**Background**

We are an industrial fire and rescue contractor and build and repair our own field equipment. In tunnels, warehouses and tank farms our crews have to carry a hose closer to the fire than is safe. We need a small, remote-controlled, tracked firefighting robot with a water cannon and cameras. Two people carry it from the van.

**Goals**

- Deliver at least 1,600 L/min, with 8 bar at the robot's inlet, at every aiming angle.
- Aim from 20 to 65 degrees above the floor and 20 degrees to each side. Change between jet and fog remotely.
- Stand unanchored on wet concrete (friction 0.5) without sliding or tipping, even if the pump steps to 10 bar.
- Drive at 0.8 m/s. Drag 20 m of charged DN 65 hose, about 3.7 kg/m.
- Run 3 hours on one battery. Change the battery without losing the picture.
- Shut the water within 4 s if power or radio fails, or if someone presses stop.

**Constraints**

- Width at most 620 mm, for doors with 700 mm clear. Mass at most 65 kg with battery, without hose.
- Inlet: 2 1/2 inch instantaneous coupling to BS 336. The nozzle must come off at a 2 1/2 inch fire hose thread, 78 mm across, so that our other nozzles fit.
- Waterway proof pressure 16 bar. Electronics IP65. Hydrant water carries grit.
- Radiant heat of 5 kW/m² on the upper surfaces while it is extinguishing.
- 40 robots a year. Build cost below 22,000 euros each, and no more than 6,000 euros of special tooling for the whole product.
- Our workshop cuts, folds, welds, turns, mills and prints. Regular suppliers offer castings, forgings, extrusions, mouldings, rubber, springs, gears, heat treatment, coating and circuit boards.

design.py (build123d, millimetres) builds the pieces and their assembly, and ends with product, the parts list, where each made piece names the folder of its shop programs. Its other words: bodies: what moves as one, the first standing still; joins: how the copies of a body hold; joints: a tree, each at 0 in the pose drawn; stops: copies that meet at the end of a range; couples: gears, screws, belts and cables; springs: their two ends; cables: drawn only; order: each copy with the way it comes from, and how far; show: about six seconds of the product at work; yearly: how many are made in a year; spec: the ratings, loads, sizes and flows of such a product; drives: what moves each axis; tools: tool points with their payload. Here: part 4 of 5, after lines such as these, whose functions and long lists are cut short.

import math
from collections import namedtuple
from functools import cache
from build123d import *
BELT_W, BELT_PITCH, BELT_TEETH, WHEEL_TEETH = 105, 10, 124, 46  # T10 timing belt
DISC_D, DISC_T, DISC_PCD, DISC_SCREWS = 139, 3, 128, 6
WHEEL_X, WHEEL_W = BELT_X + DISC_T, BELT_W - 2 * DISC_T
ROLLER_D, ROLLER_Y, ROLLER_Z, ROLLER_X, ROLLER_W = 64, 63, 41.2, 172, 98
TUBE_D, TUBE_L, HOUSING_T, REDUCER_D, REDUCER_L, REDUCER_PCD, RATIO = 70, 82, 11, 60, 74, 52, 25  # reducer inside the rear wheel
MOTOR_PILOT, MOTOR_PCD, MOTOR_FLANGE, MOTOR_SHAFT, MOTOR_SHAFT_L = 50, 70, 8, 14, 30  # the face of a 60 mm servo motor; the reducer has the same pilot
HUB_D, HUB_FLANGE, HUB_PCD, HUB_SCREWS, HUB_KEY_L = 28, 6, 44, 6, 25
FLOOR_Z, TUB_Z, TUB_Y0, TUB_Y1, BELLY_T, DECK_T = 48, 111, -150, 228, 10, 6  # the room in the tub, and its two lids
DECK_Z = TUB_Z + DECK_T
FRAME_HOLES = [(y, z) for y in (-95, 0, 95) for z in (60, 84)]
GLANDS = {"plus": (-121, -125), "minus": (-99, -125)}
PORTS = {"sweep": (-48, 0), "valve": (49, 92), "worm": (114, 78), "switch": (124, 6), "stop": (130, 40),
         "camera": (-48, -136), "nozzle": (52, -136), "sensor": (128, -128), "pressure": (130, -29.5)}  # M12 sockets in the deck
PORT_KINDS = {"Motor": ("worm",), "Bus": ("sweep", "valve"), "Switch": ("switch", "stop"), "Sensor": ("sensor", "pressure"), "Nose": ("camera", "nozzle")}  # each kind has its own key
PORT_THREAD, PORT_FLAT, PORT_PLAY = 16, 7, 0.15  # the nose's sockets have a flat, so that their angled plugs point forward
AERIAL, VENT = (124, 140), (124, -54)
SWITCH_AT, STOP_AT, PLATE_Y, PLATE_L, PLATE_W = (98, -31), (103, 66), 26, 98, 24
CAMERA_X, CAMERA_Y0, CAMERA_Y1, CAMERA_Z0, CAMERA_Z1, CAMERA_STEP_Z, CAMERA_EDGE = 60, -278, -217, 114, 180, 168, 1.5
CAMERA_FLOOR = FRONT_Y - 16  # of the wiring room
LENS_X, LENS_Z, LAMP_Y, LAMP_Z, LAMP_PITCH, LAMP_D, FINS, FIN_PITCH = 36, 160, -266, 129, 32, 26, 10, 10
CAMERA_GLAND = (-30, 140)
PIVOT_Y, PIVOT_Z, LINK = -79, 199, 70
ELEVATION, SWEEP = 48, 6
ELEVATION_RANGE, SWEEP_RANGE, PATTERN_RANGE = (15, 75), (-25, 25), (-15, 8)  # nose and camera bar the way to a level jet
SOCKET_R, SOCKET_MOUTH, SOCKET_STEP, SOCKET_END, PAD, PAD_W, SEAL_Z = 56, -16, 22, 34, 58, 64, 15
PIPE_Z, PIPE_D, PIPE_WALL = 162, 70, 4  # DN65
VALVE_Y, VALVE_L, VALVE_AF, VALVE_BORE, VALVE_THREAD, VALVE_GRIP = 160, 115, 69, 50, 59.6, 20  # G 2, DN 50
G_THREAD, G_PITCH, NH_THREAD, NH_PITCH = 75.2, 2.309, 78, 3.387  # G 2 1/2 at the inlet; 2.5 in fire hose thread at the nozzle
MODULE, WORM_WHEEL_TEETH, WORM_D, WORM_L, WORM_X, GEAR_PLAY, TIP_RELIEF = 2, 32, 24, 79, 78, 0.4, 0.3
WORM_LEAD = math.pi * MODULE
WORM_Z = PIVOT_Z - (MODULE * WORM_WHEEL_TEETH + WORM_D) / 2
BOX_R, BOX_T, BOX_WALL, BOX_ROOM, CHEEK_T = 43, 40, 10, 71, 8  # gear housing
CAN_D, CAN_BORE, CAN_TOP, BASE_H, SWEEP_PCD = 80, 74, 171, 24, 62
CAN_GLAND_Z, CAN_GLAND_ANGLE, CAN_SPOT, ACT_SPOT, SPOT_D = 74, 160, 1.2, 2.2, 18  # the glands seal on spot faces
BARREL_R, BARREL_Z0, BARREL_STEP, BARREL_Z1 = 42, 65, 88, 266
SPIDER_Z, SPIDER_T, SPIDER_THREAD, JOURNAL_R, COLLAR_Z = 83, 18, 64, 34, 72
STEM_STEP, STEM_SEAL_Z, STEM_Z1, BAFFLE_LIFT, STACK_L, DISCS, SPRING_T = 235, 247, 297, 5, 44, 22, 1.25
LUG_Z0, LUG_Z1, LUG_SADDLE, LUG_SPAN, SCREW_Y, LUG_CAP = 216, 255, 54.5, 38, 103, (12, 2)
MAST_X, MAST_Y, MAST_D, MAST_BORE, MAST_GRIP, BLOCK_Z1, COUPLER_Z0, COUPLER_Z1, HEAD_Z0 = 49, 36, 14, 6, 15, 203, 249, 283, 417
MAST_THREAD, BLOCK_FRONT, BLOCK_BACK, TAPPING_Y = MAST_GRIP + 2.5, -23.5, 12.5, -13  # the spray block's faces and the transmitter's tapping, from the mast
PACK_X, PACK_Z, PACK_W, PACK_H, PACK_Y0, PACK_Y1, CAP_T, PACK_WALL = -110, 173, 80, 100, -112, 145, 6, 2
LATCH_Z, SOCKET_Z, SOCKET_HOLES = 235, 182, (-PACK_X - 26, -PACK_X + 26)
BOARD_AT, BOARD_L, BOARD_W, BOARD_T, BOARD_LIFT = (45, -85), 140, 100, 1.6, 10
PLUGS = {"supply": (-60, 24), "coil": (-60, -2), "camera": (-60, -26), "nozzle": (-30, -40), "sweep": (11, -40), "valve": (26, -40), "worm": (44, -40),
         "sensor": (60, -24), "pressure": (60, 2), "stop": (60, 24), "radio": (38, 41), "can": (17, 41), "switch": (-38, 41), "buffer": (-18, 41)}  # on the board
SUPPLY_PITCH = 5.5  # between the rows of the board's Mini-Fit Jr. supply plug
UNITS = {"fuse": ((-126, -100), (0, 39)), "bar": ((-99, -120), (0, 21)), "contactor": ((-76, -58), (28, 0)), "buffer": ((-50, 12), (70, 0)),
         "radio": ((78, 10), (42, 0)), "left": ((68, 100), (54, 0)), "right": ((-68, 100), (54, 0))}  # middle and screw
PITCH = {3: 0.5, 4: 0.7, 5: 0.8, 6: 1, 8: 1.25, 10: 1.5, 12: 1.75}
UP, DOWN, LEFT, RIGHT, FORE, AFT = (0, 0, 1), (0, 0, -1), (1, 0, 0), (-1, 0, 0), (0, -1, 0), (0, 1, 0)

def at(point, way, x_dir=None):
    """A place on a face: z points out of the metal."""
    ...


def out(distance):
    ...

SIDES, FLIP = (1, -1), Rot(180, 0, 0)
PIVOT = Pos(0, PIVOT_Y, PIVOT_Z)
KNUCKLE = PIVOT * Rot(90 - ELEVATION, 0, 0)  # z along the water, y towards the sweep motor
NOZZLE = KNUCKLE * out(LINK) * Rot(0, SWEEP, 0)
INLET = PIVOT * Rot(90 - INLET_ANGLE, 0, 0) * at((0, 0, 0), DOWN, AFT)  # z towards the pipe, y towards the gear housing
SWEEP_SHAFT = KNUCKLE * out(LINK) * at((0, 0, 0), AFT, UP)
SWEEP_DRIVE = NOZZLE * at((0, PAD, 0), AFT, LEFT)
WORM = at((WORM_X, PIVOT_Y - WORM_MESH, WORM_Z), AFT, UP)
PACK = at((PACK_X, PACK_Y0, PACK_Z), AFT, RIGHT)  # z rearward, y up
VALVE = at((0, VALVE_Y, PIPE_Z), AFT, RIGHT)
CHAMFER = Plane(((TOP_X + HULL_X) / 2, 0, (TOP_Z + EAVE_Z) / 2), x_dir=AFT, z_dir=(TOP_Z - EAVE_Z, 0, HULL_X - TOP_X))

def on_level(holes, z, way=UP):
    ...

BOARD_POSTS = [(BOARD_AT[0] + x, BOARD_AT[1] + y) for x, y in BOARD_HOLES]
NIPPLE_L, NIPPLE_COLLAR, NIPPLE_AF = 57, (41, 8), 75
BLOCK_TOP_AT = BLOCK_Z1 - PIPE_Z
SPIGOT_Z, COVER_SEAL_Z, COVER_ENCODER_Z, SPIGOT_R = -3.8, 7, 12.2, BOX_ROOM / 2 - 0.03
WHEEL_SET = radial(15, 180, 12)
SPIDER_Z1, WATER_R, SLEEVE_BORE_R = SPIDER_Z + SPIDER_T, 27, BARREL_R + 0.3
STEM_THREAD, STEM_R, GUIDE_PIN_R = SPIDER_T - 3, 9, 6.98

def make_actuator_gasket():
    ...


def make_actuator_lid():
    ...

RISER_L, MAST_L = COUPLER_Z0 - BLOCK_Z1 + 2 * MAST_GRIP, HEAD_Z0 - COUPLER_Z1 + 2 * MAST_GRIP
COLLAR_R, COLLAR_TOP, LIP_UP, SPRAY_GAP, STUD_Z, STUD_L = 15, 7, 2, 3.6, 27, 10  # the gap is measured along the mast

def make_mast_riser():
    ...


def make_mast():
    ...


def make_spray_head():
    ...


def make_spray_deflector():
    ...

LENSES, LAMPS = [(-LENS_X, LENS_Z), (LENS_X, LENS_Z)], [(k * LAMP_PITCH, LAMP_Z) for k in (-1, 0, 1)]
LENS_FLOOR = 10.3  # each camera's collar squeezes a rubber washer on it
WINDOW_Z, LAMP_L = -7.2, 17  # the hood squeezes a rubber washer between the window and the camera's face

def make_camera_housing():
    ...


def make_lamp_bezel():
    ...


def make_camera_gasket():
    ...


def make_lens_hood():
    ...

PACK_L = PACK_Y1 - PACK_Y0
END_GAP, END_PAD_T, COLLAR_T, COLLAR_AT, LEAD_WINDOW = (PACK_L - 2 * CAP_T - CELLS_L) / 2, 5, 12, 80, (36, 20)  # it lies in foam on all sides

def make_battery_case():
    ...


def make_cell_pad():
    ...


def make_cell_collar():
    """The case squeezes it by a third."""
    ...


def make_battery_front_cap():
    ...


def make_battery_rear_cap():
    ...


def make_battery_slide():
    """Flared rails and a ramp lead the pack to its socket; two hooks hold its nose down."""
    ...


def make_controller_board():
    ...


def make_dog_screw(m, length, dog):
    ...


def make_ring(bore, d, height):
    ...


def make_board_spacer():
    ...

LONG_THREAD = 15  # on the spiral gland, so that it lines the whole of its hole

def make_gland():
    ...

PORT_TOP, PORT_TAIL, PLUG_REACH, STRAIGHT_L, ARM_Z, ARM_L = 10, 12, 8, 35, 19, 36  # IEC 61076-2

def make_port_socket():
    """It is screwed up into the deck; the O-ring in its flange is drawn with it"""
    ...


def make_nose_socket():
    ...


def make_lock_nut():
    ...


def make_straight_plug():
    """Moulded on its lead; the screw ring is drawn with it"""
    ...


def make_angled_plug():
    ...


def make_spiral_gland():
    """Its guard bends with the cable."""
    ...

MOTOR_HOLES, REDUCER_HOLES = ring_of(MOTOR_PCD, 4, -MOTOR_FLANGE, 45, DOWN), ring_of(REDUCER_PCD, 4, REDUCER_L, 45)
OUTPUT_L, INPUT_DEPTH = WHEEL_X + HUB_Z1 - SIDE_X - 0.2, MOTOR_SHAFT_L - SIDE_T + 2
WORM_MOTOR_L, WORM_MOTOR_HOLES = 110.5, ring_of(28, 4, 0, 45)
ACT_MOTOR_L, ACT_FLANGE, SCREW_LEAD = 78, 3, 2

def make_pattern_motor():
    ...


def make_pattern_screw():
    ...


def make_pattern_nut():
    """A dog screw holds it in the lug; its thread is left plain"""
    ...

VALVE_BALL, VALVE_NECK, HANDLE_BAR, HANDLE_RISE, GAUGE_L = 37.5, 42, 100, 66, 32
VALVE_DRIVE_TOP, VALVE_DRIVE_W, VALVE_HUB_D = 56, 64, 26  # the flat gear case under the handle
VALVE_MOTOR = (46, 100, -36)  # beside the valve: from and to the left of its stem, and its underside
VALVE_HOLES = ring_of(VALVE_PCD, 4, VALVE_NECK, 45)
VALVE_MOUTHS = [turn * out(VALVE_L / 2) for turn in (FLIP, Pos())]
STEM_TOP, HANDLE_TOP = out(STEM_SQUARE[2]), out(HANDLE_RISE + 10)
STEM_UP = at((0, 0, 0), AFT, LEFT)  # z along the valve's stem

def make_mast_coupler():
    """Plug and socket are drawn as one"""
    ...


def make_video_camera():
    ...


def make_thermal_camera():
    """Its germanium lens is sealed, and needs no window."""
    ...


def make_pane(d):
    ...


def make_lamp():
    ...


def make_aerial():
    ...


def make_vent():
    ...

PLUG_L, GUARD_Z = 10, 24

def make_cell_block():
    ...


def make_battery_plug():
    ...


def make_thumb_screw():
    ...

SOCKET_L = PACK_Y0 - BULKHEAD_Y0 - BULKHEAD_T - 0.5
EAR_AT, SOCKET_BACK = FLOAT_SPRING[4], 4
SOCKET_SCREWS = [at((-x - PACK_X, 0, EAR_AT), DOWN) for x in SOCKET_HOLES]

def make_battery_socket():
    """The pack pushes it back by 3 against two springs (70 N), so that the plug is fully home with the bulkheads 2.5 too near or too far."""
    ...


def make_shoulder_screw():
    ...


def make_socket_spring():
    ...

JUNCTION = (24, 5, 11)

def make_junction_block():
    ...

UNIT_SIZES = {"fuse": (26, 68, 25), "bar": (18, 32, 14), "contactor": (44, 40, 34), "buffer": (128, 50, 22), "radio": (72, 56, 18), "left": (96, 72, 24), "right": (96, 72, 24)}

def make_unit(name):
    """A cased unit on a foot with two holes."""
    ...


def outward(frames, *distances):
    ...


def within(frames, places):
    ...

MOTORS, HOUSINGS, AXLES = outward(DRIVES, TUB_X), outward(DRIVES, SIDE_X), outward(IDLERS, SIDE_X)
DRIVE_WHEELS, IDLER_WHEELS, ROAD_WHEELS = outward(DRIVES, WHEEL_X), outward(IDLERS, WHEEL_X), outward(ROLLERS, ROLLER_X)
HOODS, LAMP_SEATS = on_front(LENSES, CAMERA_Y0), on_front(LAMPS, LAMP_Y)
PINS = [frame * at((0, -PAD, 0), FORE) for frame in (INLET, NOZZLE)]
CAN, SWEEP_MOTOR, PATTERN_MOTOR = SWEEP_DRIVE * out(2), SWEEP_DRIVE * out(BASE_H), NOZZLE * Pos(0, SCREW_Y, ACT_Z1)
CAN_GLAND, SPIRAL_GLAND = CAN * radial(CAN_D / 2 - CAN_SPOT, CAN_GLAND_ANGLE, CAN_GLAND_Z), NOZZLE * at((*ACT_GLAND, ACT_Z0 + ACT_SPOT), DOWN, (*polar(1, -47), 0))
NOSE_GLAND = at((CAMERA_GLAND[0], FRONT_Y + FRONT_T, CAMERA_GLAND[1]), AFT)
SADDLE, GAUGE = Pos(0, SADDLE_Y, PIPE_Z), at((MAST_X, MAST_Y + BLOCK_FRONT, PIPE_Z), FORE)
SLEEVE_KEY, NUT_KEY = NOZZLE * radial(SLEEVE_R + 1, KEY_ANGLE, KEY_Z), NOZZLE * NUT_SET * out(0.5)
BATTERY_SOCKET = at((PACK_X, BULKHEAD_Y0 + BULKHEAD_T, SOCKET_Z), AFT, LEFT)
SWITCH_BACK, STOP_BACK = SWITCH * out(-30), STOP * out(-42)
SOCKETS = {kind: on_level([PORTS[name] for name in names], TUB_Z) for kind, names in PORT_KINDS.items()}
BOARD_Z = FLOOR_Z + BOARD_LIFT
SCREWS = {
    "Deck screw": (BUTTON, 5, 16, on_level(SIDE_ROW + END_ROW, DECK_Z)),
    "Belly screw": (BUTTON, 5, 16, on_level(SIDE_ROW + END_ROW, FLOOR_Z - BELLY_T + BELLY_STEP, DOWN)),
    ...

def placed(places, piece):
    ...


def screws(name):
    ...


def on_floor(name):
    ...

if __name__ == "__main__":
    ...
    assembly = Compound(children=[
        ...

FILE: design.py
        NOZZLE * make_actuator_gasket(),  # Actuator gasket-1
        NOZZLE * make_actuator_lid(),  # Actuator lid-1
        PATTERN_MOTOR * make_pattern_motor(),  # Pattern motor-1
        PATTERN_MOTOR * make_pattern_screw(),  # Pattern lead screw-1
        NOZZLE * Pos(0, SCREW_Y, LUG_Z0) * make_pattern_nut(),  # Pattern nut-1
        NUT_KEY * make_dog_screw(5, 8, 3.5),  # Nut screw-1
        SPIRAL_GLAND * make_spiral_gland(),  # Spiral gland-1
        Pos(MAST_X, MAST_Y, BLOCK_Z1 - MAST_GRIP) * make_mast_riser(),  # Mast riser-1
        Pos(MAST_X, MAST_Y, COUPLER_Z0) * make_mast_coupler(),  # Mast coupler-1
        Pos(MAST_X, MAST_Y, COUPLER_Z1 - MAST_GRIP) * make_mast(),  # Mast-1
        Pos(MAST_X, MAST_Y, HEAD_Z0) * make_spray_head(),  # Spray head-1
        Pos(MAST_X, MAST_Y, HEAD_Z0) * make_spray_deflector(),  # Spray deflector-1

        make_camera_housing(),  # Camera housing-1
        make_camera_gasket(),  # Camera gasket-1
        HOODS[0] * make_video_camera(),  # Video camera-1
        HOODS[1] * make_thermal_camera(),  # Thermal camera-1
        *placed(outward(HOODS, -LENS_FLOOR - 0.1), make_ring(24.2, 28.6, 1)),  # Camera seal
        HOODS[0] * out(WINDOW_Z) * make_pane(26),  # Glass window-1
        HOODS[0] * out(WINDOW_Z - 0.9) * make_ring(19, 26, 1),  # Window seal-1
        *placed(HOODS, make_lens_hood()),  # Lens hood
        *placed(LAMP_SEATS, make_lamp()),  # Lamp
        *placed(outward(LAMP_SEATS, -3), make_pane(21)),  # Lamp lens
        make_lamp_bezel(),  # Lamp bezel-1
        Pos(CAMERA_GLAND[0], CAMERA_FLOOR, CAMERA_GLAND[1]) * make_junction_block(),  # Junction block-1

        make_battery_slide(),  # Battery slide-1
        PACK * out(CAP_T) * make_battery_case(),  # Battery case-1
        PACK * out(CAP_T) * Rot(0, 180, 0) * make_battery_front_cap(),  # Battery front cap-1
        PACK * out(PACK_L - CAP_T) * make_battery_rear_cap(),  # Battery rear cap-1
        PACK * make_cell_block(),  # Battery cells-1
        *placed(outward([PACK], CAP_T + END_GAP / 2, PACK_L - CAP_T - END_GAP / 2), make_cell_pad()),  # Cell pad
        *placed(outward([PACK], PACK_L / 2 - COLLAR_AT, PACK_L / 2 + COLLAR_AT), make_cell_collar()),  # Cell collar
        PACK * Pos(0, SOCKET_Z - PACK_Z, -PLUG_L) * make_battery_plug(),  # Battery plug-1
        PACK * Pos(0, LATCH_Z - PACK_Z, PACK_L) * make_thumb_screw(),  # Battery thumb screw-1
        BATTERY_SOCKET * make_battery_socket(),  # Battery socket-1
        *placed(within([BATTERY_SOCKET], SOCKET_SCREWS), make_socket_spring()),  # Socket spring
        *placed(within([BATTERY_SOCKET], SOCKET_SCREWS), make_shoulder_screw()),  # Socket screw
        *placed(on_level(BOARD_POSTS, FLOOR_Z), make_board_spacer()),  # Board spacer
        Pos(*BOARD_AT, BOARD_Z) * make_controller_board(),  # Controller board-1
        on_floor("fuse") * make_unit("fuse"),  # Main fuse-1
        on_floor("bar") * make_unit("bar"),  # Minus bus bar-1
        on_floor("contactor") * make_unit("contactor"),  # Contactor-1
        on_floor("buffer") * make_unit("buffer"),  # Buffer pack-1
        on_floor("radio") * make_unit("radio"),  # Radio-1
        *placed([on_floor("left"), on_floor("right")], make_unit("left")),  # Traction driver
        Pos(*AERIAL, DECK_Z) * make_aerial(),  # Aerial-1
        Pos(*VENT, DECK_Z) * make_vent(),  # Vent-1
        *placed([*on_level(GLANDS.values(), DECK_Z), NOSE_GLAND, CAN_GLAND], make_gland()),  # Cable gland
        *placed(SOCKETS["Motor"], make_port_socket()),  # Motor socket
        *placed(outward(SOCKETS["Motor"], PORT_TOP), make_straight_plug()),  # Motor plug
        *placed(SOCKETS["Bus"], make_port_socket()),  # Bus socket
        *placed(outward(SOCKETS["Bus"], PORT_TOP), make_straight_plug()),  # Bus plug
        *placed(SOCKETS["Switch"], make_port_socket()),  # Switch socket
        *placed(outward(SOCKETS["Switch"], PORT_TOP), make_straight_plug()),  # Switch plug
        *placed(SOCKETS["Sensor"], make_port_socket()),  # Sensor socket
        *placed(outward(SOCKETS["Sensor"], PORT_TOP), make_straight_plug()),  # Sensor plug
        *placed(SOCKETS["Nose"], make_nose_socket()),  # Nose socket
        *placed(outward(SOCKETS["Nose"], DECK_T), make_lock_nut()),  # Socket lock nut
        *placed(outward(SOCKETS["Nose"], PORT_TOP), make_angled_plug()),  # Nose plug

        *screws("Deck screw"),  # Deck screw
        *screws("Belly screw"),  # Belly screw
        *screws("Motor screw"),  # Motor screw
        *screws("Reducer screw"),  # Reducer screw
        *screws("Housing screw"),  # Housing screw
        *screws("Hub screw with thread lock"),  # Hub screw with thread lock
        *screws("Hub flange screw"),  # Hub flange screw
        *screws("Disc screw"),  # Disc screw
        *screws("Axle screw"),  # Axle screw
        *screws("Axle clamp screw"),  # Axle clamp screw
        *screws("Tension screw"),  # Tension screw
        *screws("Frame screw"),  # Frame screw
        *screws("Road wheel screw"),  # Road wheel screw
        *screws("Corner screw"),  # Corner screw
        *screws("Ear screw"),  # Ear screw
        *screws("Nose screw"),  # Nose screw
        *screws("Top screw"),  # Top screw
        *screws("Cover screw"),  # Cover screw
        *screws("Trough screw"),  # Trough screw
        *screws("Handle screw"),  # Handle screw
        *screws("Camera screw"),  # Camera screw
        *screws("Bezel screw"),  # Bezel screw
        *screws("Eye screw"),  # Eye screw
        *screws("Monitor foot screw"),  # Monitor foot screw
        *screws("Cheek foot screw"),  # Cheek foot screw
        *screws("Saddle screw"),  # Saddle screw
        *screws("Valve actuator screw"),  # Valve actuator screw
        *screws("Valve handle screw"),  # Valve handle screw
        *screws("Gear housing screw"),  # Gear housing screw
        *screws("Cheek screw"),  # Cheek screw
        *screws("Gear cover screw"),  # Gear cover screw
        *screws("Worm motor screw"),  # Worm motor screw
        *screws("Motor plate screw"),  # Motor plate screw
        *screws("Encoder screw"),  # Encoder screw
        *screws("Wheel set screw"),  # Wheel set screw
        *screws("Sweep base screw"),  # Sweep base screw
        *screws("Sweep motor screw"),  # Sweep motor screw
        *screws("Can screw"),  # Can screw
        *screws("Swivel screw"),  # Swivel screw
        *screws("Baffle screw"),  # Baffle screw
        *screws("Actuator foot screw"),  # Actuator foot screw
        *screws("Pattern motor screw"),  # Pattern motor screw
        *screws("Actuator lid screw"),  # Actuator lid screw
        *screws("Lug screw"),  # Lug screw
        *screws("Slide screw"),  # Slide screw
        *screws("Unit screw"),  # Unit screw
        *screws("Board screw"),  # Board screw
    ])


# ---- The product
PLATE, SHEET, STAINLESS, HARDENED = "aluminium 6061-T6", "aluminium 5052-H32", "stainless steel 303", "stainless steel 420"
A4, BLACKENED = "stainless steel 316", "#2a2a2c stainless steel"
RED, BLACK, ANODISED, BRIGHT = "#d01428 paint", "black paint", "#1c1c1e anodised aluminium", "stainless steel"
MOTOR = "brushless servo motor 60 mm, 24 V 400 W 3000 rpm 1.27 N m, keyed shaft 14 with seal, spring brake 1.5 N m and encoder"
REDUCER = f"planetary reducer, round body 60 mm, keyed input bore 14, {RATIO}:1, 40 N m, 64 N m peak, sealed IP65"
TRACK = f"track belt T10, {BELT_W} wide, endless, {BELT_TEETH} teeth, with guide rib and chevron tread"
ELEVATION_MOTOR = "planetary gear motor 36 mm, 24 V, 60 rpm, 3 N m, keyed shaft 8, encoder, sealed IP67"
SWEEP_SERVO = "strain wave servo actuator size 17, 100:1, 70 x 82, 24 V, 24 N m, 54 N m peak, keyed shaft 12, driver with CAN, absolute encoder on the output"
ACTUATOR = "lead screw gear motor 28 mm, 24 V, Tr8 x 2, 450 N, 5 mm/s, encoder, sealed IP67"
ENCODER = "absolute magnetic ring encoder 36 mm, bore 12, 14 bit, 5 V, IP67"
BALL_VALVE = ("motorised ball valve G 2 female, DN 50 full bore, 25 bar, hard-anodised body, PTFE seats; actuator 24 V 20 W, 20 N m, 90 degrees in 3 s, CAN, "
              "shuts from its capacitors when the power fails, IP67, T handle to override")
CONNECTORS = {"Motor": "12 pins, 1.5 A each, the motor on pairs", "Bus": "A-coded, 5 pins, 4 A", "Switch": "T-coded, 4 pins, 12 A", "Sensor": "B-coded, 5 pins, 4 A", "Nose": "8 pins, 2 A"}
STOP_BUTTON, POWER_SWITCH = "emergency stop switch 22 mm, low head, twist release, 2 NC, IP65", "power switch 19 mm, latching, raised, 5 A, IP67"
LAMP = "LED lamp 24 V 3 W, 26 mm, IP67"


def xyz(place):
    return [round(v, 3) for v in place.position]


def way(place, sign=1):
    return [round(sign * v, 5) for v in Plane(place).z_dir]


def thread(place, d, length, pitch=None, male=False):
    return {"male": male, "d": d, "pitch": pitch or PITCH[d], "from": xyz(place), "to": xyz(place * out(-length))}


def made(names, material, finish, **more):
    return {name: {"folder": name.lower().replace(" ", "_"), "material": material, "finish": finish, **more} for name in names.split(", ")}


def bought(name, material, finish, grams, threads=(), **more):
    return {"bought": name, "material": material, "finish": finish, "grams": grams, **({"threads": list(threads)} if threads else {}), **more}


def bearing(name, size, grams=None):
    if grams:
        return {f"{name} {ring} ring": bought(f"ball bearing {size}-2RS, 70 x 90 x 10", "bearing steel", "ground steel", g) for ring, g in zip(("inner", "outer"), grams)}
    return {f"{name} {ring} ring": {"bought": f"BEARING {size}"} for ring in ("inner", "outer")}


PIN_THREAD, M12_FINE = thread(at((0, -PAD, 0), FORE), 18, 12, 1.5), thread(Pos(), 12, 8, 1.5, True)
VALVE_MALE = thread(out(VALVE_GRIP), VALVE_THREAD, VALVE_GRIP, G_PITCH, True)
DRY_SCREWS = ("Motor screw", "Unit screw", "Board screw", "Worm motor screw", "Wheel set screw", "Sweep motor screw", "Sweep base screw")  # in sealed rooms; all others are stainless
SCREW_LOOKS = {**dict.fromkeys(("Disc screw", "Top screw", "Road wheel screw", "Bezel screw", "Lug screw", "Deck screw", "Belly screw"), BRIGHT), "Trough screw": RED}
PIECES = {
    **made("Left side plate, Right side plate, Tub wall, Front plate, Front rib, Deck, Belly plate, Front bulkhead, Rear bulkhead, Battery bulkhead, Track frame", PLATE, BLACK),
    **made("Corner plate, Lamp bezel", SHEET, BLACK),
    **made("Nose, Nose cheek, Left cover, Right cover, Trough cover", SHEET, RED),
    **made("Outer disc, Drive disc, Idler disc", SHEET, "#9a938a paint"),
    **made("Nameplate", SHEET, "aluminium"),
    **made("Drive wheel, Idler wheel, Drive housing, Bearing spacer, Tension block", PLATE, "aluminium"),
    **made("Road wheel, Handle tube, Handle plug, Feed pipe, Pipe saddle, Pipe cap, Knuckle, Gear housing, Monitor cheek, Gear cover, Motor plate, Sweep base, Motor can, "
           "Baffle, Pattern sleeve, Sleeve lug, Actuator foot, Actuator housing, Actuator lid", PLATE, ANODISED),
    **made("Inlet socket", PLATE, ANODISED, threads=[PIN_THREAD]),
    **made("Outlet socket", PLATE, ANODISED, threads=[PIN_THREAD, thread(out(62.5), NH_THREAD, 21.5, NH_PITCH, True)]),
    **made("Nozzle coupling", PLATE, ANODISED, threads=[thread(out(60), NH_THREAD, 22, NH_PITCH)]),
    **made("Valve nipple", PLATE, ANODISED, threads=[VALVE_MALE]),
    **made("Inlet nipple", PLATE, ANODISED, threads=[VALVE_MALE, thread(out(NIPPLE_L), G_THREAD, 21, G_PITCH, True)]),
    **made("Barrel", PLATE, ANODISED, threads=[thread(out(SPIDER_Z1), SPIDER_THREAD, SPIDER_Z1 - BARREL_STEP, 1.5)]),
    **made("Spider", PLATE, ANODISED, threads=[thread(out(SPIDER_Z1), 12, SPIDER_T), thread(out(SPIDER_Z1), SPIDER_THREAD, SPIDER_Z1 - BARREL_STEP - 2.5, 1.5, True)]),
    **made("Spray block", PLATE, ANODISED, threads=[thread(Pos(MAST_X, 0, BLOCK_TOP_AT), MAST_D, MAST_THREAD, 1.5)]),
    **made("Mast riser", "aluminium 7075-T6", ANODISED, threads=[thread(out(z), MAST_D, MAST_THREAD, 1.5, True) for z in (MAST_THREAD, RISER_L)]),
    **made("Mast", "aluminium 7075-T6", ANODISED, threads=[thread(out(z), MAST_D, MAST_THREAD, 1.5, True) for z in (MAST_THREAD, MAST_L)]),
    **made("Camera housing", PLATE, ANODISED, threads=[thread(place, 30, 8, 1) for place in HOODS]),
    **made("Lens hood", PLATE, ANODISED, threads=[thread(out(-2), 30, 6, 1, True)]),
    **made("Idler axle, Road wheel sleeve", STAINLESS, BRIGHT),
    **made("Elevation shaft, Sweep shaft, Worm", HARDENED, BRIGHT),
    **made("Pivot pin", HARDENED, BRIGHT, threads=[thread(out(-3), 18, 8.4, 1.5, True)]),
    **made("Stem", STAINLESS, BRIGHT, threads=[thread(out(SPIDER_Z + STEM_THREAD), 12, STEM_THREAD, male=True)]),
    **made("Baffle cap", STAINLESS, "blackened steel"),
    **made("Spray head", STAINLESS, BRIGHT, threads=[thread(FLIP, MAST_D, MAST_THREAD, 1.5), thread(out(STUD_Z + STUD_L), 8, STUD_L - 2, male=True)]),
    **made("Spray deflector", STAINLESS, BRIGHT, threads=[thread(out(STUD_Z) * FLIP, 8, STUD_L + 2)]),
    **made("Drive hub", "alloy steel 42CrMo4", "zinc steel"),
    **made("Battery case", "aluminium 6063-T6", ANODISED),
    **made("Battery slide, Battery front cap, Battery rear cap, Cable eye", "PA12", "black plastic"),
    **made("Switch guard", "PA12", "yellow plastic"),
    **made("Bumper", "rubber EPDM", "black rubber"),
    **made("Tub gasket, Camera gasket, Actuator gasket, Cell pad, Cell collar", "foam", "black rubber"),
    **made("Socket spring", "stainless steel 304", BRIGHT),
    **made("Controller board", "FR4", "green plastic"),

    "Track belt": bought(TRACK, "rubber", "#d9d4c3 rubber", 560, flexible=True),
    "Track tread": bought(TRACK, "rubber", "#4b4945 rubber", 600, flexible=True),
    "Traction motor stator": bought(MOTOR, "aluminium and steel", BLACK, 900),
    "Traction motor rotor": bought(MOTOR, "steel", "steel", 390),
    "Traction brake": bought(MOTOR, "steel", "steel", 400),
    "Traction encoder": bought(MOTOR, "PBT", "black plastic", 60),
    "Reducer case": bought(REDUCER, "steel", "blackened steel", 750, [thread(place, 5, 10) for place in REDUCER_HOLES]),
    "Reducer input": bought(REDUCER, "steel", "steel", 90),
    "Reducer output": bought(REDUCER, "steel", "steel", 260, [thread(out(OUTPUT_L), 5, 12.5)]),
    **{f"{name} key": bought("parallel key DIN6885 A 5 x 5 x 25, steel C45", "steel C45", "bright steel", 4.7) for name in ("Hub", "Worm wheel")},
    "Worm wheel": bought("throated worm wheel, module 2, 32 teeth, right hand, CuSn12 rim on a steel hub, keyed bore 16", "bronze and steel", "bronze", 440, [thread(WHEEL_SET, 5, 7)]),
    **bearing("Drive bearing", "6814", (55, 80)), **bearing("Idler bearing", "6004"), **bearing("Road wheel bearing", "6003"), **bearing("Worm bearing", "6002"), **bearing("Far bearing", "6001"),
    "Shaft circlip": bought("shaft circlip DIN 471 15 x 1, groove 14.3 x 1.1", "spring steel", "blackened spring steel", 0.7, flexible=True),
    "Bore circlip": bought("bore circlip DIN 472 32 x 1.2, groove 33.7 x 1.3", "spring steel", "blackened spring steel", 2.3, flexible=True),
    "Worm end cap": bought("sealing end cap 22 x 4, NBR on a steel core", "rubber NBR", "black rubber", 2),
    "Wheel seal": bought("rotary shaft seal 70 x 90 x 10, type A, nbr", "rubber", "black rubber", 55),
    "Elevation shaft seal": bought("rotary shaft seal 16 x 24 x 5, type A, nbr, stainless spring", "rubber NBR", "black rubber", 1.5),
    "Sweep shaft seal": bought("rotary shaft seal 24 x 32 x 4, type A, nbr, stainless spring", "rubber NBR", "black rubber", 1.8),
    "Guide strip": bought("PTFE guide strip 6.3 x 1.5", "PTFE", "#6b5a48 plastic", 7, flexible=True),
    "Baffle spring": bought("stack of 22 disc springs 28 x 14.2 x 1.25, 2.1 high, in series with two washers, free length 49.2", "stainless spring steel 301", BRIGHT, 110),
    "Pipe liner": bought("pipe clamp liner 70 x 4 x 15, EPDM", "rubber EPDM", "black rubber", 16),
    "Sleeve key screw": bought("set screw with dog point ISO 4028 M8 x 10", A4, BLACKENED, 2.4, [thread(Pos(), 8, 6, male=True)]),
    "Nut screw": bought("set screw with dog point ISO 4028 M5 x 8", A4, BLACKENED, 0.8, [thread(Pos(), 5, 5.5, male=True)]),
    "Towing point screw": bought("screw with extra low head M10 x 12, head 18 x 2.5, A4", A4, BLACKENED, 11, [thread(Pos(), 10, 12, male=True)]),
    "Socket screw": bought("shoulder screw 6 x 25, M5, ISO 7379, A4", A4, BRIGHT, 9.3, [thread(out(-2.4), 5, SOCKET_L - EAR_AT - 2.4, male=True)]),
    "Socket lock nut": bought("hex lock nut M16x1.5, 19 across flats, 2.8 high, A4", A4, BRIGHT, 2.5, [thread(out(2.8), PORT_THREAD, 2.8, 1.5)]),
    **{f"{name} washer": {"bought": f"ISO7089 M{m} A4", "material": A4, "finish": BRIGHT} for name, m in (("Saddle", 6), ("Road wheel", 10))},
    **{f"{name} washer": bought(f"large or penny washer {size}, A4", A4, BRIGHT, grams)
       for name, size, grams in (("Hub", "M5, 20 x 1.2", 2.8), ("Axle", "ISO7093 M8, 24 x 2", 6.2), ("Encoder", "ISO7093 M6, 18 x 1.6", 2.8))},
    "Nose clinch nut": {"bought": "CLINCH M4"},
    "Board spacer": bought("hexagon spacer M3 x 10, male and female", "brass", "nickel", 2.2, [thread(Pos(), 3, 6, male=True), thread(out(BOARD_LIFT), 3, 6)]),
    **{f"{name} O-ring": {"bought": f"ORING {size}", "material": "rubber EPDM"} for name, size in (("Reducer", "55x1.5"), ("Ball", "86x4"), ("Can", "70x2"), ("Sleeve", "83x3"), ("Stem", "10.5x2"))},
    "Cover O-ring": {"bought": "ORING 68x1.5", "material": "rubber NBR"},
    "Nozzle gasket": bought("hose coupling gasket 2.5 in, EPDM", "rubber EPDM", "black rubber", 6),
    **{f"{name} bush": bought(f"solid bronze bush ISO 4379, {size}, CuSn8", "phosphor bronze", "bronze", grams)
       for name, size, grams in (("Pin", "12 x 16 x 12", 9.3), ("Shaft", "16 x 20 x 15", 15), ("Cover", "16 x 20 x 10", 10))},
    "Valve body": bought(BALL_VALVE, PLATE, ANODISED, 560, [thread(place, VALVE_THREAD, VALVE_GRIP + 2, G_PITCH) for place in VALVE_MOUTHS] + [thread(STEM_UP * place, 6, 10) for place in VALVE_HOLES]),
    "Valve actuator": bought(BALL_VALVE, "aluminium and steel", BLACK, 850),
    "Valve actuator hub": bought(BALL_VALVE, A4, BRIGHT, 46),
    "Valve ball": bought(BALL_VALVE, "stainless steel 316", BRIGHT, 480, [thread(STEM_TOP, 5, 10)]),
    "Valve handle": bought(BALL_VALVE, "aluminium", BLACK, 90),
    "Inlet strainer": bought("cone strainer for 2.5 in couplings, slots 2.2", A4, BRIGHT, 42),

    "Drain valve": bought("automatic drain valve M10 x 1, shuts at 0.3 bar, 25 bar", A4, BRIGHT, 6, [thread(Pos(), 10, 4.5, 1, True)]),
    "Hose coupling": bought("instantaneous hose coupling BS 336, DN65 male, with 2.5 in BSP female thread", "aluminium", ANODISED, 340, [thread(out(20), G_THREAD, 20, G_PITCH)]),
    "Mast coupler": bought("quick coupler DN6, M14 x 1.5 female, 16 bar", "stainless steel 316", BRIGHT, 38, [thread(place, MAST_D, MAST_GRIP + 1, 1.5) for place in (FLIP, out(COUPLER_Z1 - COUPLER_Z0))]),
    "Pressure transmitter": bought("pressure transmitter 25 bar, M10 x 1, 5 V, IP67", "stainless steel 316", BRIGHT, 45, [thread(Pos(), 10, 8, 1, True)]),
    "Elevation motor": bought(ELEVATION_MOTOR, "steel", BLACK, 410, [thread(place, 3, 7) for place in WORM_MOTOR_HOLES]),
    "Elevation motor shaft": bought(ELEVATION_MOTOR, "steel C45", "steel", 11),
    "Sweep motor": bought(SWEEP_SERVO, "aluminium and steel", "aluminium", 850),
    "Sweep motor shaft": bought(SWEEP_SERVO, "steel C45", "steel", 19),
    "Pattern motor": bought(ACTUATOR, "steel", BLACK, 220),
    "Pattern lead screw": bought(ACTUATOR, "stainless steel 303", BRIGHT, 20),
    "Pattern nut": bought(ACTUATOR, "bronze", "bronze", 17),
    "Angle encoder reader": bought(ENCODER, "PBT", "black plastic", 6),
    "Angle encoder ring": bought(ENCODER, "stainless steel 430", "steel", 8),
    "Video camera": bought("video camera module 1080p, 24 mm barrel, 5 V 1 W", "aluminium", BLACK, 28),
    "Thermal camera": bought("thermal camera module 256 x 192, 24 mm barrel, IP67 lens, 5 V 1 W", "aluminium", "#3a3a3c chrome", 30),
    "Camera seal": bought("flat sealing washer 24.2 x 28.6 x 1, EPDM", "rubber EPDM", "black rubber", 0.2),
    "Window seal": bought("flat sealing washer 19 x 26 x 1, EPDM", "rubber EPDM", "black rubber", 0.3),
    "Glass window": bought("toughened glass window 26 x 2", "glass", "clear", 2.7),
    "Lamp": bought(LAMP, "aluminium", "chrome", 18),
    "Lamp lens": bought(LAMP, "glass", "clear", 1.7),
    "Power switch": bought(POWER_SWITCH, "stainless steel", "#3a3a3c chrome", 35, [thread(Pos(), 19, 14, 1, True)]),
    "Power switch nut": bought("panel nut M19 x 1", "brass", "nickel", 6, [thread(out(4), 19, 4, 1)]),
    "Emergency stop button": bought(STOP_BUTTON, "PA6", "#3a3a3c plastic", 35, [thread(Pos(), 22, 13, 1.5, True)]),
    "Emergency stop knob": bought(STOP_BUTTON, "PA6", "#e8402e plastic", 12),
    "Emergency stop nut": bought("panel nut M22 x 1.5", "PA6", "black plastic", 2, [thread(out(4), 22, 4, 1.5)]),
    **{f"{name} boot": bought(f"heat-shrink boot {d} to 5, adhesive-lined, IP67", "rubber", "black rubber", 2) for name, d in (("Power switch", 18), ("Emergency stop", 21))},
    "Battery cells": bought("lithium-ion battery 25.2 V 30 Ah, 7S6P, with protection board and thermistor", "cells", "#2a62b0 plastic", 3120),
    "Battery plug": bought("blind-mate battery plug, 2 poles, 80 A, IP67", "PA6", "black plastic", 18),
    "Battery socket": bought("floating blind-mate battery socket, 2 poles, 80 A, IP67, two M5 inserts", "PA6", "black plastic", 40, [thread(place, 5, SOCKET_L - EAR_AT) for place in SOCKET_SCREWS]),
    "Battery thumb screw": bought("knurled thumb screw M6 x 50, head 24 x 5", "stainless steel", BRIGHT, 28, [thread(Pos(), 6, 50, male=True)]),
    "Junction block": bought("terminal block, 10 poles, 2 A", "PA6", "green plastic", 3),
    "Main fuse": bought("fuse holder with MIDI fuse 60 A 32 V", "PA6", "black plastic", 45),
    "Minus bus bar": bought("bus bar 100 A, 4 terminals, covered", "PA6", "black plastic", 50),
    "Contactor": bought("DC contactor 100 A, coil 24 V 4 W", "PBT", "grey plastic", 190),
    "Buffer pack": bought("buffer module 24 V 5 A with supercapacitors, input 18 to 30 V", "aluminium", "#2a62b0 paint", 230),
    "Radio": bought("radio link 2.4 GHz for control and video, 5 V 3 W", "aluminium", "aluminium", 110),
    "Traction driver": bought("brushless servo driver 24 V, 25 A, 50 A peak, CAN, with brake output", "aluminium", ANODISED, 260),
    "Aerial": bought("puck aerial 2.4 GHz, M12 stud, IP67", "ABS", "black plastic", 35, [M12_FINE]),
    "Vent": bought("membrane vent M12 x 1.5, IP68", "PA6", "black plastic", 3, [M12_FINE]),
    "Cable gland": {"bought": "GLAND M12", "finish": "black plastic"},
    "Spiral gland": bought("cable gland M12 x 1.5 with long thread and spiral bend guard, IP68", "PA6", "black plastic", 8, [thread(Pos(), 12, LONG_THREAD, 1.5, True)]),
    **{f"{kind} socket": bought(f"M12 panel socket with leads, {pins}, M16 x 1.5, IP67", "brass", "nickel", 22, [thread(out(PORT_TOP), 16, PORT_TOP, 1.5, True), thread(out(PORT_TOP), 12, PLUG_REACH, 1)])
       for kind, pins in CONNECTORS.items()},
    **{f"{kind} plug": bought(f"M12 plug, moulded on, {pins}, IP67", "PA6", "black plastic", 12, [thread(Pos(), 12, PLUG_REACH - 1, 1, True)]) for kind, pins in CONNECTORS.items()},
    **{name: {"bought": f"{standard} M{m}x{length} A4", "material": A4, "finish": SCREW_LOOKS.get(name, BLACKENED)} for name, (standard, m, length, _) in SCREWS.items() if name not in DRY_SCREWS},
    **{name: {"bought": f"{standard} M{m}x{length}", "finish": "blackened steel"} for name, (standard, m, length, _) in SCREWS.items() if name in DRY_SCREWS},
}


def copies(name, count=None, group=0):
    """The names of count copies in a row; without a count, all of a kind of screw."""
    count = count or len(SCREWS[name][3])
    return [f"{name}-{group * count + k + 1}" for k in range(count)]


def each(names, k=0):
    return [f"{name}-{k + 1}" for name in names.split(", ")]


def rings(name, k):
    return each(f"{name} inner ring, {name} outer ring", k)


TRACK_SIDES = ("left", "right")
ROAD_NAMES = [f"{side} {end} road wheel" for side in TRACK_SIDES for end in ("front", "rear")]
BODIES = {"hull": ["Left side plate-1"]}
for k, side in enumerate(TRACK_SIDES):
    BODIES[f"{side} drive wheel"] = each("Drive wheel, Drive hub, Drive disc, Outer disc, Bearing spacer, Wheel seal, Reducer output, Hub key, Hub washer, Hub screw with thread lock", k) \
        + copies("Drive bearing outer ring", 2, k) + copies("Disc screw", 2 * DISC_SCREWS, k) + copies("Hub flange screw", HUB_SCREWS, k)
    BODIES[f"{side} rotor"] = each("Traction motor rotor, Reducer input", k)
    BODIES[f"{side} idler"] = each("Idler wheel, Idler disc", k) + each("Outer disc", k + 2) + copies("Idler bearing outer ring", 2, k) + copies("Disc screw", 2 * DISC_SCREWS, k + 2)
for k, name in enumerate(ROAD_NAMES):
    BODIES[name] = each("Road wheel", k) + copies("Road wheel bearing outer ring", 2, k)
BODIES.update({
    "worm": each("Worm, Elevation motor shaft, Worm bearing inner ring, Shaft circlip, Far bearing inner ring"),
    "knuckle": each("Knuckle, Elevation shaft, Worm wheel, Worm wheel key, Wheel set screw, Sweep shaft, Sweep motor shaft, Angle encoder ring, Encoder washer, Encoder screw") + copies("Pin bush", 2),
    "nozzle": each("Outlet socket, Sweep base, Sweep shaft seal, Sweep motor, Can O-ring, Motor can, Nozzle coupling, Nozzle gasket, Barrel, Spider, Stem, Stem O-ring, "
                   "Baffle spring, Baffle cap, Actuator foot, Actuator housing, Actuator gasket, Actuator lid, Pattern motor, Spiral gland")
    + each("Ball O-ring, Pivot pin, Shaft bush", 1) + [f"Cable gland-{len(GLANDS) + 2}"]
    + [c for kind in ("Sweep base", "Sweep motor", "Can", "Swivel", "Baffle", "Actuator foot", "Pattern motor", "Actuator lid") for c in copies(f"{kind} screw")],
    "baffle": ["Baffle-1"],
    "sleeve": each("Pattern sleeve, Bumper, Sleeve lug, Pattern nut, Nut screw, Sleeve key screw") + copies("Sleeve O-ring", 2) + copies("Guide strip", 2) + copies("Lug screw"),
    "lead screw": ["Pattern lead screw-1"],
    "valve": each("Valve ball, Valve actuator hub, Valve handle, Valve handle screw"),
})


def joined(how, host, guests):
    return [[guest, host, how] for guest in guests]


# All welds are TIG. The tub's corners are bevelled and welded from outside, since the motors stand close to them
JOINS = [
    *[join for plate in each("Left side plate, Right side plate") for join in joined("weld", plate, copies("Tub wall", 2) + ["Front plate-1"])], *joined("weld", "Nose-1", copies("Nose cheek", 2)),
    *joined("weld", "Deck-1", copies("Front bulkhead", 2) + each("Rear bulkhead, Battery bulkhead")),
    *joined("weld", "Front rib-1", each("Front plate, Tub wall")), *joined("weld", "Feed pipe-1", each("Inlet socket, Spray block, Valve nipple")),
    *joined("press", "Nose-1", copies("Nose clinch nut", 4)),
    *joined("press", "Knuckle-1", copies("Pin bush", 2)), ["Worm bearing inner ring-1", "Worm-1", "press"], *joined("press", "Gear housing-1", each("Far bearing outer ring, Worm end cap")),
    ["Shaft bush-1", "Inlet socket-1", "press"], ["Shaft bush-2", "Outlet socket-1", "press"], *joined("press", "Gear cover-1", ["Cover bush-1", "Elevation shaft seal-2"]),
    ["Elevation shaft seal-1", "Gear housing-1", "press"], ["Sweep shaft seal-1", "Sweep base-1", "press"],
    *joined("glue", "Mast riser-1", each("Spray block, Mast coupler")), *joined("glue", "Mast-1", each("Mast coupler, Spray head")),  # thread sealant
    *joined("glue", "Valve body-1", each("Valve nipple, Inlet nipple")), ["Spider-1", "Barrel-1", "glue"],  # thread sealant
    ["Pipe liner-1", "Pipe cap-1", "clamp"], ["Shaft circlip-1", "Worm-1", "snap"], ["Bore circlip-1", "Gear housing-1", "snap"],
    ["Power switch boot-1", "Power switch-1", "glue"], ["Emergency stop boot-1", "Emergency stop button-1", "glue"],
    ["Tub gasket-1", "Deck-1", "glue"], ["Tub gasket-2", "Belly plate-1", "glue"],  # self-adhesive, so that they stay in their grooves
    *joined("glue", "Battery cells-1", copies("Cell pad", 2) + copies("Cell collar", 2)),
    ["Angle encoder reader-1", "Gear cover-1", "glue"],
    ["Nameplate-1", "Left cover-1", "glue"], ["Battery plug-1", "Battery front cap-1", "glue"], ["Bumper-1", "Pattern sleeve-1", "glue"],
    *joined("glue", "Camera housing-1", copies("Lamp", len(LAMPS)) + ["Junction block-1"]), *joined("glue", "Battery case-1", each("Battery front cap, Battery rear cap")),
]
for k in range(2):
    JOINS += joined("press", f"Drive wheel-{k + 1}", copies("Drive bearing outer ring", 2, k) + each("Wheel seal", k))
    JOINS += joined("press", f"Idler wheel-{k + 1}", copies("Idler bearing outer ring", 2, k)) + joined("glue", f"Handle tube-{k + 1}", copies("Handle plug", 2, k))
    JOINS += joined("press", f"Drive housing-{k + 1}", copies("Drive bearing inner ring", 2, k))  # a push fit, so that the wheel draws off
for k in range(4):
    JOINS += joined("press", f"Road wheel-{k + 1}", copies("Road wheel bearing outer ring", 2, k))


def hinge(name, on, moves, place, axis=None, **more):
    return {"name": name, "type": "hinge", "on": on, "moves": moves, "at": xyz(place), "axis": axis or way(place), **more}


JOINTS = [
    *[hinge(f"{side} track", "hull", f"{side} drive wheel", DRIVE_WHEELS[k] * out(WHEEL_W / 2), LEFT) for k, side in enumerate(TRACK_SIDES)],
    *[hinge(f"{side} rotor", "hull", f"{side} rotor", MOTORS[k], LEFT) for k, side in enumerate(TRACK_SIDES)],
    *[hinge(f"{side} idler", "hull", f"{side} idler", IDLER_WHEELS[k] * out(WHEEL_W / 2), LEFT) for k, side in enumerate(TRACK_SIDES)],
    *[hinge(name, "hull", name, place * out(ROLLER_W / 2), LEFT) for name, place in zip(ROAD_NAMES, ROAD_WHEELS)],
    hinge("elevation", "hull", "knuckle", PIVOT, RIGHT, range=[a - ELEVATION for a in ELEVATION_RANGE]),
    hinge("worm", "hull", "worm", WORM * out(WORM_L / 2)),
    hinge("sweep", "knuckle", "nozzle", SWEEP_SHAFT, range=[a - SWEEP for a in SWEEP_RANGE]),
    {"name": "pattern", "type": "slide", "on": "nozzle", "moves": "sleeve", "at": xyz(NOZZLE * out(LUG_Z0)), "axis": way(NOZZLE), "range": list(PATTERN_RANGE)},
    hinge("lead screw", "nozzle", "lead screw", PATTERN_MOTOR),
    {"name": "baffle", "type": "slide", "on": "nozzle", "moves": "baffle", "at": xyz(NOZZLE * out(STEM_SEAL_Z)), "axis": way(NOZZLE), "range": [0, BAFFLE_LIFT], "holds_by": "load"},
    hinge("valve", "hull", "valve", VALVE * STEM_UP, range=[0, 90]),
]
COUPLES = [
    *[{"follows": f"{side} rotor", "drive": f"{side} track", "ratio": RATIO, "between": each("Reducer input, Reducer output", k), "unit": True} for k, side in enumerate(TRACK_SIDES)],
    *[{"follows": f"{side} idler", "drive": f"{side} track", "between": each("Idler wheel, Drive wheel", k), "belt": f"Track belt-{k + 1}"} for k, side in enumerate(TRACK_SIDES)],
    *[{"follows": name, "drive": f"{TRACK_SIDES[n // 2]} track", "between": [f"Road wheel-{n + 1}", f"Drive wheel-{n // 2 + 1}"], "belt": f"Track belt-{n // 2 + 1}"} for n, name in enumerate(ROAD_NAMES)],
    {"follows": "worm", "drive": "elevation", "ratio": WORM_WHEEL_TEETH, "between": ["Worm-1", "Worm wheel-1"]},
    {"follows": "lead screw", "drive": "pattern", "ratio": -360 / SCREW_LEAD, "between": ["Pattern lead screw-1", "Pattern nut-1"], "unit": True},
]


def put(names, source=None, travel=60, **more):
    """One step: source is the way that the copies come from, or the place whose z points that way."""
    step = {"put": [names] if isinstance(names, str) else names, **more}
    return {**step, "from": way(source) if isinstance(source, Location) else list(source), "travel": travel} if source else step


def drive_in(name, count=None, group=0):
    """Screws, along their axes; those that point the same way go in one step."""
    _, _, length, places = SCREWS[name]
    steps = {}
    for copy in copies(name, count, group):
        steps.setdefault(tuple(way(places[int(copy.rsplit("-", 1)[1]) - 1])), []).append(copy)
    return [put(names, source, length + 2) for source, names in steps.items()]


def group(name, *steps):
    return {"group": name, "steps": list(steps)}


def running_gear(k):
    side, outside, inside = TRACK_SIDES[k], (SIDES[k], 0, 0), (-SIDES[k], 0, 0)
    steps = [
        put(each("Traction motor stator, Traction motor rotor, Traction brake, Traction encoder", k), path=[[-SIDES[k] * (MOTOR_SHAFT_L + 1), 0, 0], [0, 0, 100]]),
        *[put(copies("Motor screw", 2, 2 * k + row), path=[[-SIDES[k] * 18, 0, 0], [0, 0, rise]]) for row, rise in enumerate((60, -60))],
        group(f"{side} reducer", put(each("Drive housing", k)), put(each("Reducer case, Reducer input, Reducer output", k), inside, 120), *drive_in("Reducer screw", 4, k),
              put(each("Hub key", k), (0, SIDES[k], 0), 20)),
        put(each("Reducer O-ring", k), outside, 10), put(f"@{side} reducer", outside), *drive_in("Housing screw", 4, k),
        group(f"{side} rear wheel", put(each("Drive wheel", k)), put(rings("Drive bearing", 2 * k + 1), inside, 70), put(each("Bearing spacer", k), inside), put(rings("Drive bearing", 2 * k), inside),
              put(each("Wheel seal", k), inside), put(each("Drive disc", k), inside), *drive_in("Disc screw", DISC_SCREWS, 2 * k)),
        put(f"@{side} rear wheel", outside, 110), put(each("Drive hub", k), outside), *drive_in("Hub flange screw", HUB_SCREWS, k), put(each("Hub washer", k), outside), *drive_in("Hub screw with thread lock", 1, k),
        put(each("Outer disc", k), outside), *drive_in("Disc screw", DISC_SCREWS, 2 * k + 1),
        put(each("Idler axle", k), outside), put(each("Tension block", k), DOWN), *drive_in("Axle clamp screw", 1, k),
        group(f"{side} front wheel", put(each("Idler wheel", k)), put(rings("Idler bearing", 2 * k), inside), put(rings("Idler bearing", 2 * k + 1), outside),
              put(each("Idler disc", k), inside), *drive_in("Disc screw", DISC_SCREWS, 2 * k + 4)),
        put(f"@{side} front wheel", outside, 110), put(each("Axle washer", k), outside), *drive_in("Axle screw", 1, k),
        put(each("Outer disc", k + 2), outside), *drive_in("Disc screw", DISC_SCREWS, 2 * k + 5),
        put(each("Track frame", k), outside, 130), *drive_in("Frame screw", len(FRAME_HOLES), k),
    ]
    for n in (2 * k, 2 * k + 1):
        steps += [group(f"roller {n + 1}", put(each("Road wheel", n)), put(rings("Road wheel bearing", 2 * n), inside), put(rings("Road wheel bearing", 2 * n + 1), outside),
                        put(each("Road wheel sleeve", n), inside, 100)),
                  put(f"@roller {n + 1}", outside, 110), put(each("Road wheel washer", n), outside), *drive_in("Road wheel screw", 1, n)]
    return steps


def handle(k):
    return [group(f"{TRACK_SIDES[k]} handle", put(each("Handle tube", k)), put(each("Handle plug", 2 * k), FORE), put(each("Handle plug", 2 * k + 1), AFT)),
            put(f"@{TRACK_SIDES[k]} handle", UP), *drive_in("Handle screw", 2, k)]


AHEAD, BEHIND, ABOVE = way(NOZZLE), way(NOZZLE, -1), way(SWEEP_DRIVE)
# Tub, deck, nose and waterway are welded, machined and coated before anything is fitted to them
ORDER = [
    put("Left side plate-1"), put(copies("Tub wall", 2), RIGHT), put("Right side plate-1", RIGHT), put("Front rib-1", FORE), put("Front plate-1", FORE),
    *running_gear(0), *running_gear(1),
    group("camera", put("Camera housing-1"), put(copies("Camera seal", 2), FORE), put(each("Video camera, Thermal camera"), FORE), put("Window seal-1", FORE), put("Glass window-1", FORE),
          put(copies("Lens hood", 2), FORE), *[put(each("Lamp, Lamp lens", k), FORE) for k in range(len(LAMPS))], put("Lamp bezel-1", path=[[0, -4, 0], [0, 0, -40]]), *drive_in("Bezel screw"),
          put("Junction block-1", AFT), put("Camera gasket-1", AFT)),
    put("@camera", FORE), *drive_in("Camera screw"), put(f"Cable gland-{len(GLANDS) + 1}", AFT, 15),
    group("monitor", put("Feed pipe-1"), put("Inlet socket-1", way(INLET, -1)), put("Spray block-1", LEFT), put("Valve nipple-1", AFT), put("Pipe liner-1", AFT, 80), put("Pressure transmitter-1", FORE, 10), put("Drain valve-1", DOWN, 10),
          put(each("Valve body, Valve ball"), AFT), put(each("Valve actuator, Valve actuator hub"), UP, 90), *drive_in("Valve actuator screw"), put("Valve handle-1", UP), *drive_in("Valve handle screw"),
          put("Inlet nipple-1", AFT), put("Inlet strainer-1", AFT), put("Hose coupling-1", AFT, 80),
          put("Shaft bush-1", LEFT), put("Ball O-ring-1", way(INLET, -1)),
          group("balls", put("Knuckle-1"), put("Pin bush-1", PINS[0]), put("Pin bush-2", PINS[1])), put("@balls", way(INLET, -1), 80), put("Pivot pin-1", PINS[0]),
          put("Gear housing-1", LEFT), *drive_in("Gear housing screw"), put("Elevation shaft seal-1", LEFT), put(rings("Far bearing", 0), AFT, 85), put("Worm end cap-1", FORE, 10),
          group("worm wheel", put("Elevation shaft-1"), put("Worm wheel key-1", KNUCKLE, 20), put("Worm wheel-1", LEFT), *drive_in("Wheel set screw")), put("@worm wheel", LEFT, 80),
          group("worm", put("Worm-1"), put(rings("Worm bearing", 0), AFT), put("Shaft circlip-1", AFT, 10)),
          put("@worm", path=[[0, round(6 * WORM_LEAD, 3), 0], [0, 50, 0], [80, 0, 0]], lead=round(WORM_LEAD, 4), at=xyz(WORM)), put("Bore circlip-1", AFT, 10),
          group("worm drive", put(each("Elevation motor, Elevation motor shaft")), put("Motor plate-1", FORE), *drive_in("Worm motor screw")),
          put("@worm drive", path=[[0, 16, 0], [80, 0, 0]]), *drive_in("Motor plate screw"),
          group("gear lid", put("Gear cover-1"), put("Cover bush-1", RIGHT), put("Cover O-ring-1", RIGHT), put("Elevation shaft seal-2", LEFT), put("Angle encoder reader-1", LEFT)),
          put("@gear lid", LEFT), *drive_in("Gear cover screw"), put("Angle encoder ring-1", LEFT), put("Encoder washer-1", LEFT), *drive_in("Encoder screw"),
          put("Monitor cheek-1", RIGHT), *drive_in("Cheek screw"),
          group("outlet", put("Outlet socket-1"), put("Shaft bush-2", ABOVE), put("Ball O-ring-2", BEHIND)), put("@outlet", AHEAD, 80), put("Pivot pin-2", PINS[1]),
          put("Sweep base-1", ABOVE), *drive_in("Sweep base screw"), put("Sweep shaft seal-1", ABOVE), put("Sweep shaft-1", ABOVE),
          put(each("Sweep motor, Sweep motor shaft"), ABOVE), *drive_in("Sweep motor screw"), put("Can O-ring-1", ABOVE, 110), put("Motor can-1", ABOVE, 120), *drive_in("Can screw"),
          put(f"Cable gland-{len(GLANDS) + 2}", CAN_GLAND, 12)),
    group("deck", put("Deck-1"), put(copies("Front bulkhead", 2) + each("Rear bulkhead, Battery bulkhead"), UP), put(copies("Cable gland", len(GLANDS)) + each("Aerial, Vent"), UP, 15),
          put([name for kind, ports in PORT_KINDS.items() for name in copies(f"{kind} socket", len(ports))], DOWN, 15), put(copies("Socket lock nut", 2), UP, 10),
          put(copies("Socket screw", 2), FORE, 40), put(copies("Socket spring", 2), AFT, 30), put("Battery socket-1", AFT),
          put("Pipe saddle-1", UP), put("@monitor", UP, 200), *drive_in("Monitor foot screw"), *drive_in("Cheek foot screw"),
          put("Pipe cap-1", UP), put(copies("Saddle washer", 2), UP), *drive_in("Saddle screw"), put("Tub gasket-1", DOWN, 10)),
    put("@deck", UP, 70), *drive_in("Deck screw"), put("Battery slide-1", path=[[0, 0, 28], [-130, 0, 0]]), *drive_in("Slide screw"),
    *[put(copies(f"{kind} plug", len(ports)), UP, 200) for kind, ports in PORT_KINDS.items() if kind != "Nose"],  # each with its own lead
    *[put(name, path=[[0, 0, PLUG_REACH + 2], [0, -22, 0], [-75 * s, 0, 0], [0, 0, 200]]) for name, s in zip(copies("Nose plug", 2), SIDES)],
    put("Cable eye-1", FORE, 30), *drive_in("Eye screw"),
    group("electronics", put("Belly plate-1"), put("Tub gasket-2", UP, 10), put(copies("Board spacer", len(BOARD_POSTS)), UP, 10), put("Controller board-1", UP), *drive_in("Board screw"),
          put(each("Main fuse, Minus bus bar, Contactor, Buffer pack, Radio") + copies("Traction driver", 2), UP), *drive_in("Unit screw")),
    put("@electronics", DOWN, 100), *drive_in("Belly screw"),
    group("nose", put("Nose-1"), put(copies("Nose cheek", 2), AFT, 100), put(copies("Nose clinch nut", 4), DOWN, 10)), put("@nose", path=[[0, 0, 12], [0, -200, 0]]),
    *drive_in("Nose screw"), put(copies("Towing point screw", 2), FORE, 14), put(copies("Corner plate", 2), FORE), *drive_in("Corner screw"), *drive_in("Ear screw"), *drive_in("Tension screw"),
    group("left shoulder", put("Left cover-1"), put("Switch guard-1", UP), put("Power switch-1", UP), put(each("Emergency stop button, Emergency stop knob"), UP),
          put(each("Power switch nut, Emergency stop nut"), DOWN), put(each("Power switch boot, Emergency stop boot"), DOWN), put("Nameplate-1", CHAMFER.location)),
    put("@left shoulder", UP, 160), put("Right cover-1", UP, 160), *drive_in("Top screw"), *drive_in("Cover screw"), *handle(0), *handle(1),
    group("nozzle", put("Spider-1"), put("Nozzle coupling-1", AHEAD), put("Stem-1", AHEAD), put("Stem O-ring-1", AHEAD), put("Barrel-1", AHEAD, 220), *drive_in("Swivel screw"), put("Nozzle gasket-1", BEHIND),
          put("Actuator foot-1", ABOVE), put("Actuator housing-1", ABOVE), *drive_in("Actuator foot screw"), put(each("Pattern motor, Pattern lead screw, Pattern nut"), AHEAD, 90),
          *drive_in("Pattern motor screw"), put("Spiral gland-1", BEHIND, 20), put("Actuator gasket-1", ABOVE), put("Actuator lid-1", ABOVE), *drive_in("Actuator lid screw"),
          group("sleeve", put("Pattern sleeve-1"), put("Sleeve O-ring-1", BEHIND), put("Sleeve O-ring-2", AHEAD), put("Guide strip-1", BEHIND), put("Guide strip-2", AHEAD),
                put("Bumper-1", AHEAD, 130), put("Sleeve lug-1", ABOVE), *drive_in("Lug screw")),
          put("@sleeve", AHEAD, 160), put("Sleeve key screw-1", SLEEVE_KEY, 12), put("Nut screw-1", NUT_KEY, 10),
          put("Baffle-1", AHEAD, 70), put("Baffle spring-1", AHEAD), put("Baffle cap-1", AHEAD), *drive_in("Baffle screw")),
    put("@nozzle", AHEAD, 40),  # the swivel screws are only tightened now, with the actuator on top
    put("Mast riser-1", UP, 20), put("Mast coupler-1", UP, 20), put("Trough cover-1", path=[[0, 0, 60], [0, 120, 0]]), *drive_in("Trough screw"),
    put("Mast-1", UP, 20), put("Spray head-1", UP, 20), put("Spray deflector-1", UP, 35),
    # The cells' leads are 80 longer than drawn: they are soldered to the plug in the open, and folded in before the protection board
    group("battery", put("Battery cells-1"), put("Cell collar-1", FORE, 60), put("Cell collar-2", AFT, 60), put("Cell pad-1", FORE),
          group("battery nose", put("Battery front cap-1"), put("Battery plug-1", FORE)), put("@battery nose", FORE), put("Battery case-1", AFT, 260), put("Cell pad-2", AFT), put("Battery rear cap-1", AFT)),
    put("@battery", AFT, 380), put("Battery thumb screw-1", AFT),
    *[put(each("Track belt, Track tread", k), in_place="wound") for k in range(2)],  # endless: slipped on with the idler slid back, which is then drawn forward and clamped
]


def spot(body, place, sign=1):
    return [body, xyz(place), way(place, sign)]


def hung(d, *spots):
    return {"d": d, "finish": "black rubber", "through": list(spots)}


def laid(d, *corners, body="hull", frame=Pos()):
    """A cable along straight lines, each corner rounded to three diameters and a little more."""
    points = [Vector(*p) for p in corners]
    ways = [(b - a).normalized() for a, b in zip(points, points[1:])]
    spots = [(points[0], ways[0])]
    for p, a, b in zip(points[1:], ways, ways[1:]):
        back = 3.2 * d * math.tan(math.radians(a.get_angle(b)) / 2)
        spots += [(p - a * back, a), (p + b * back, b)]
    spots.append((points[-1], ways[-1]))
    return hung(d, *[spot(body, frame * at(p, a)) for k, (p, a) in enumerate(spots) if k == 0 or (p - spots[k - 1][0]).length > 0.5])


def arch(d, start, end, level):
    """From one upright end to another, by way of a level run under the deck."""
    return laid(d, start, (*start[:2], level), (*end[:2], level), end)


def plug(name, y=0):
    return BOARD_AT[0] + PLUGS[name][0], BOARD_AT[1] + PLUGS[name][1] + y, BOARD_Z + BOARD_T


def lid(name, x=0, y=0):
    return UNITS[name][0][0] + x, UNITS[name][0][1] + y, FLOOR_Z + UNIT_SIZES[name][2]


def over(name, z):
    return *{**GLANDS, **PORTS}[name], z


def before(name):
    """Where the lead leaves an angled plug."""
    return PORTS[name][0], PORTS[name][1] - ARM_L, TUB_Z + PORT_TOP + ARM_Z


PLUG_TOP, SOCKET_FOOT, JUNCTION_Y = TUB_Z + PORT_TOP + STRAIGHT_L, SOCKET_Z - 11, CAMERA_FLOOR + JUNCTION[1]
CORES_Z = CAN_GLAND_Z + 2 - BASE_H  # the jacket ends in the can's gland, and single cores go on
JUNCTION_POLES = [(-41, 144), (-38, 144), (-22, 145), (-20, 143), (-41, 138), (-38, 138), (-24, 136), (-22, 138), (-20, 139), (-20, 141)]
MODULE_POLES = [(x + u, CAMERA_Y0 + 40, z - 6) for x, z in LENSES for u in (-1.5, 1.5)] + [(x + u, LAMP_Y + LAMP_L, z) for x, z in LAMPS for u in (-1.5, 1.5)]
# Leads in the tub and to the shoulder are 150 longer than drawn, so that belly plate and cover come away before they are unplugged
CABLES = [
    *[laid(6, (x, SOCKET_Z - PACK_Z, GUARD_Z), (x, SOCKET_Z - PACK_Z, CAP_T), frame=PACK) for x in (-8, 8)],
    laid(6, over("plus", SOCKET_FOOT), lid("fuse", 5, -25)), laid(6, over("minus", SOCKET_FOOT), lid("bar", 0, -5)),
    laid(6, (-113, -72, 62), (-98, -72, 62)),
    laid(5, (-92, -38, 77), (-92, 36, 77), (-92, 64, 65)), laid(5, (-66, -38, 77), (-66, -20, 77), (28, 44, 75), (36, 64, 65)),
    arch(5, lid("bar", 0, 11), lid("right", -38, -20), 94), arch(5, lid("bar", 4, 3), lid("left", -38, -20), 101),
    arch(3, lid("fuse", 0, 15), plug("supply", SUPPLY_PITCH / 2), 88), arch(3, lid("bar", 5, -13), plug("supply", -SUPPLY_PITCH / 2), 88),
    arch(4, lid("buffer", 35, -15), plug("buffer"), 86),
    laid(3, (-54, -68, 74), (-44, -68, 74), (-32, plug("coil")[1], 74), (*plug("coil")[:2], 74), plug("coil")),
    arch(3, plug("can"), lid("left", -6, -20), 88), laid(3, (20, 120, 63), (-20, 120, 63)),
    arch(4, plug("radio"), lid("radio", 5, -10), 86), arch(2.5, lid("radio", 22, 15), (*AERIAL, DECK_Z - 8), 90),
    *[laid(d, (s * x, 136, 66), (s * x, y, 66)) for s in SIDES for d, x, y in ((7, 95, 165), (3, 42, 170), (4, 23, 177))],
    *[arch(4, plug(name), over(name, TUB_Z - PORT_TAIL), 80 if name in ("switch", "stop", "sensor") else 85) for name in PORTS],
    laid(5, over("switch", PLUG_TOP), over("switch", 170), (*SWITCH_AT, 198), xyz(SWITCH_BACK)),
    laid(5, over("stop", PLUG_TOP), over("stop", 167), (*STOP_AT, 187), xyz(STOP_BACK)),
    laid(3, over("sensor", PLUG_TOP), over("sensor", PIVOT_Z - 15), (PORTS["sensor"][0], PIVOT_Y, PIVOT_Z - 15), (PAD + BOX_T + COVER_ENCODER_Z + 5, PIVOT_Y, PIVOT_Z - 15)),
    laid(3, over("pressure", PLUG_TOP), over("pressure", 188), (MAST_X, PORTS["pressure"][1], 188), (MAST_X, PORTS["pressure"][1], PIPE_Z), xyz(GAUGE * out(GAUGE_L))),
    laid(5, over("valve", PLUG_TOP), over("valve", 190), (VALVE_MOTOR[0] + 12, VALVE_Y - VALVE_DRIVE_W / 2 + 1, 190)),
    laid(5, over("worm", PLUG_TOP), over("worm", 190), (WORM_X, 74, 190), (WORM_X, 74, WORM_Z + 16)),
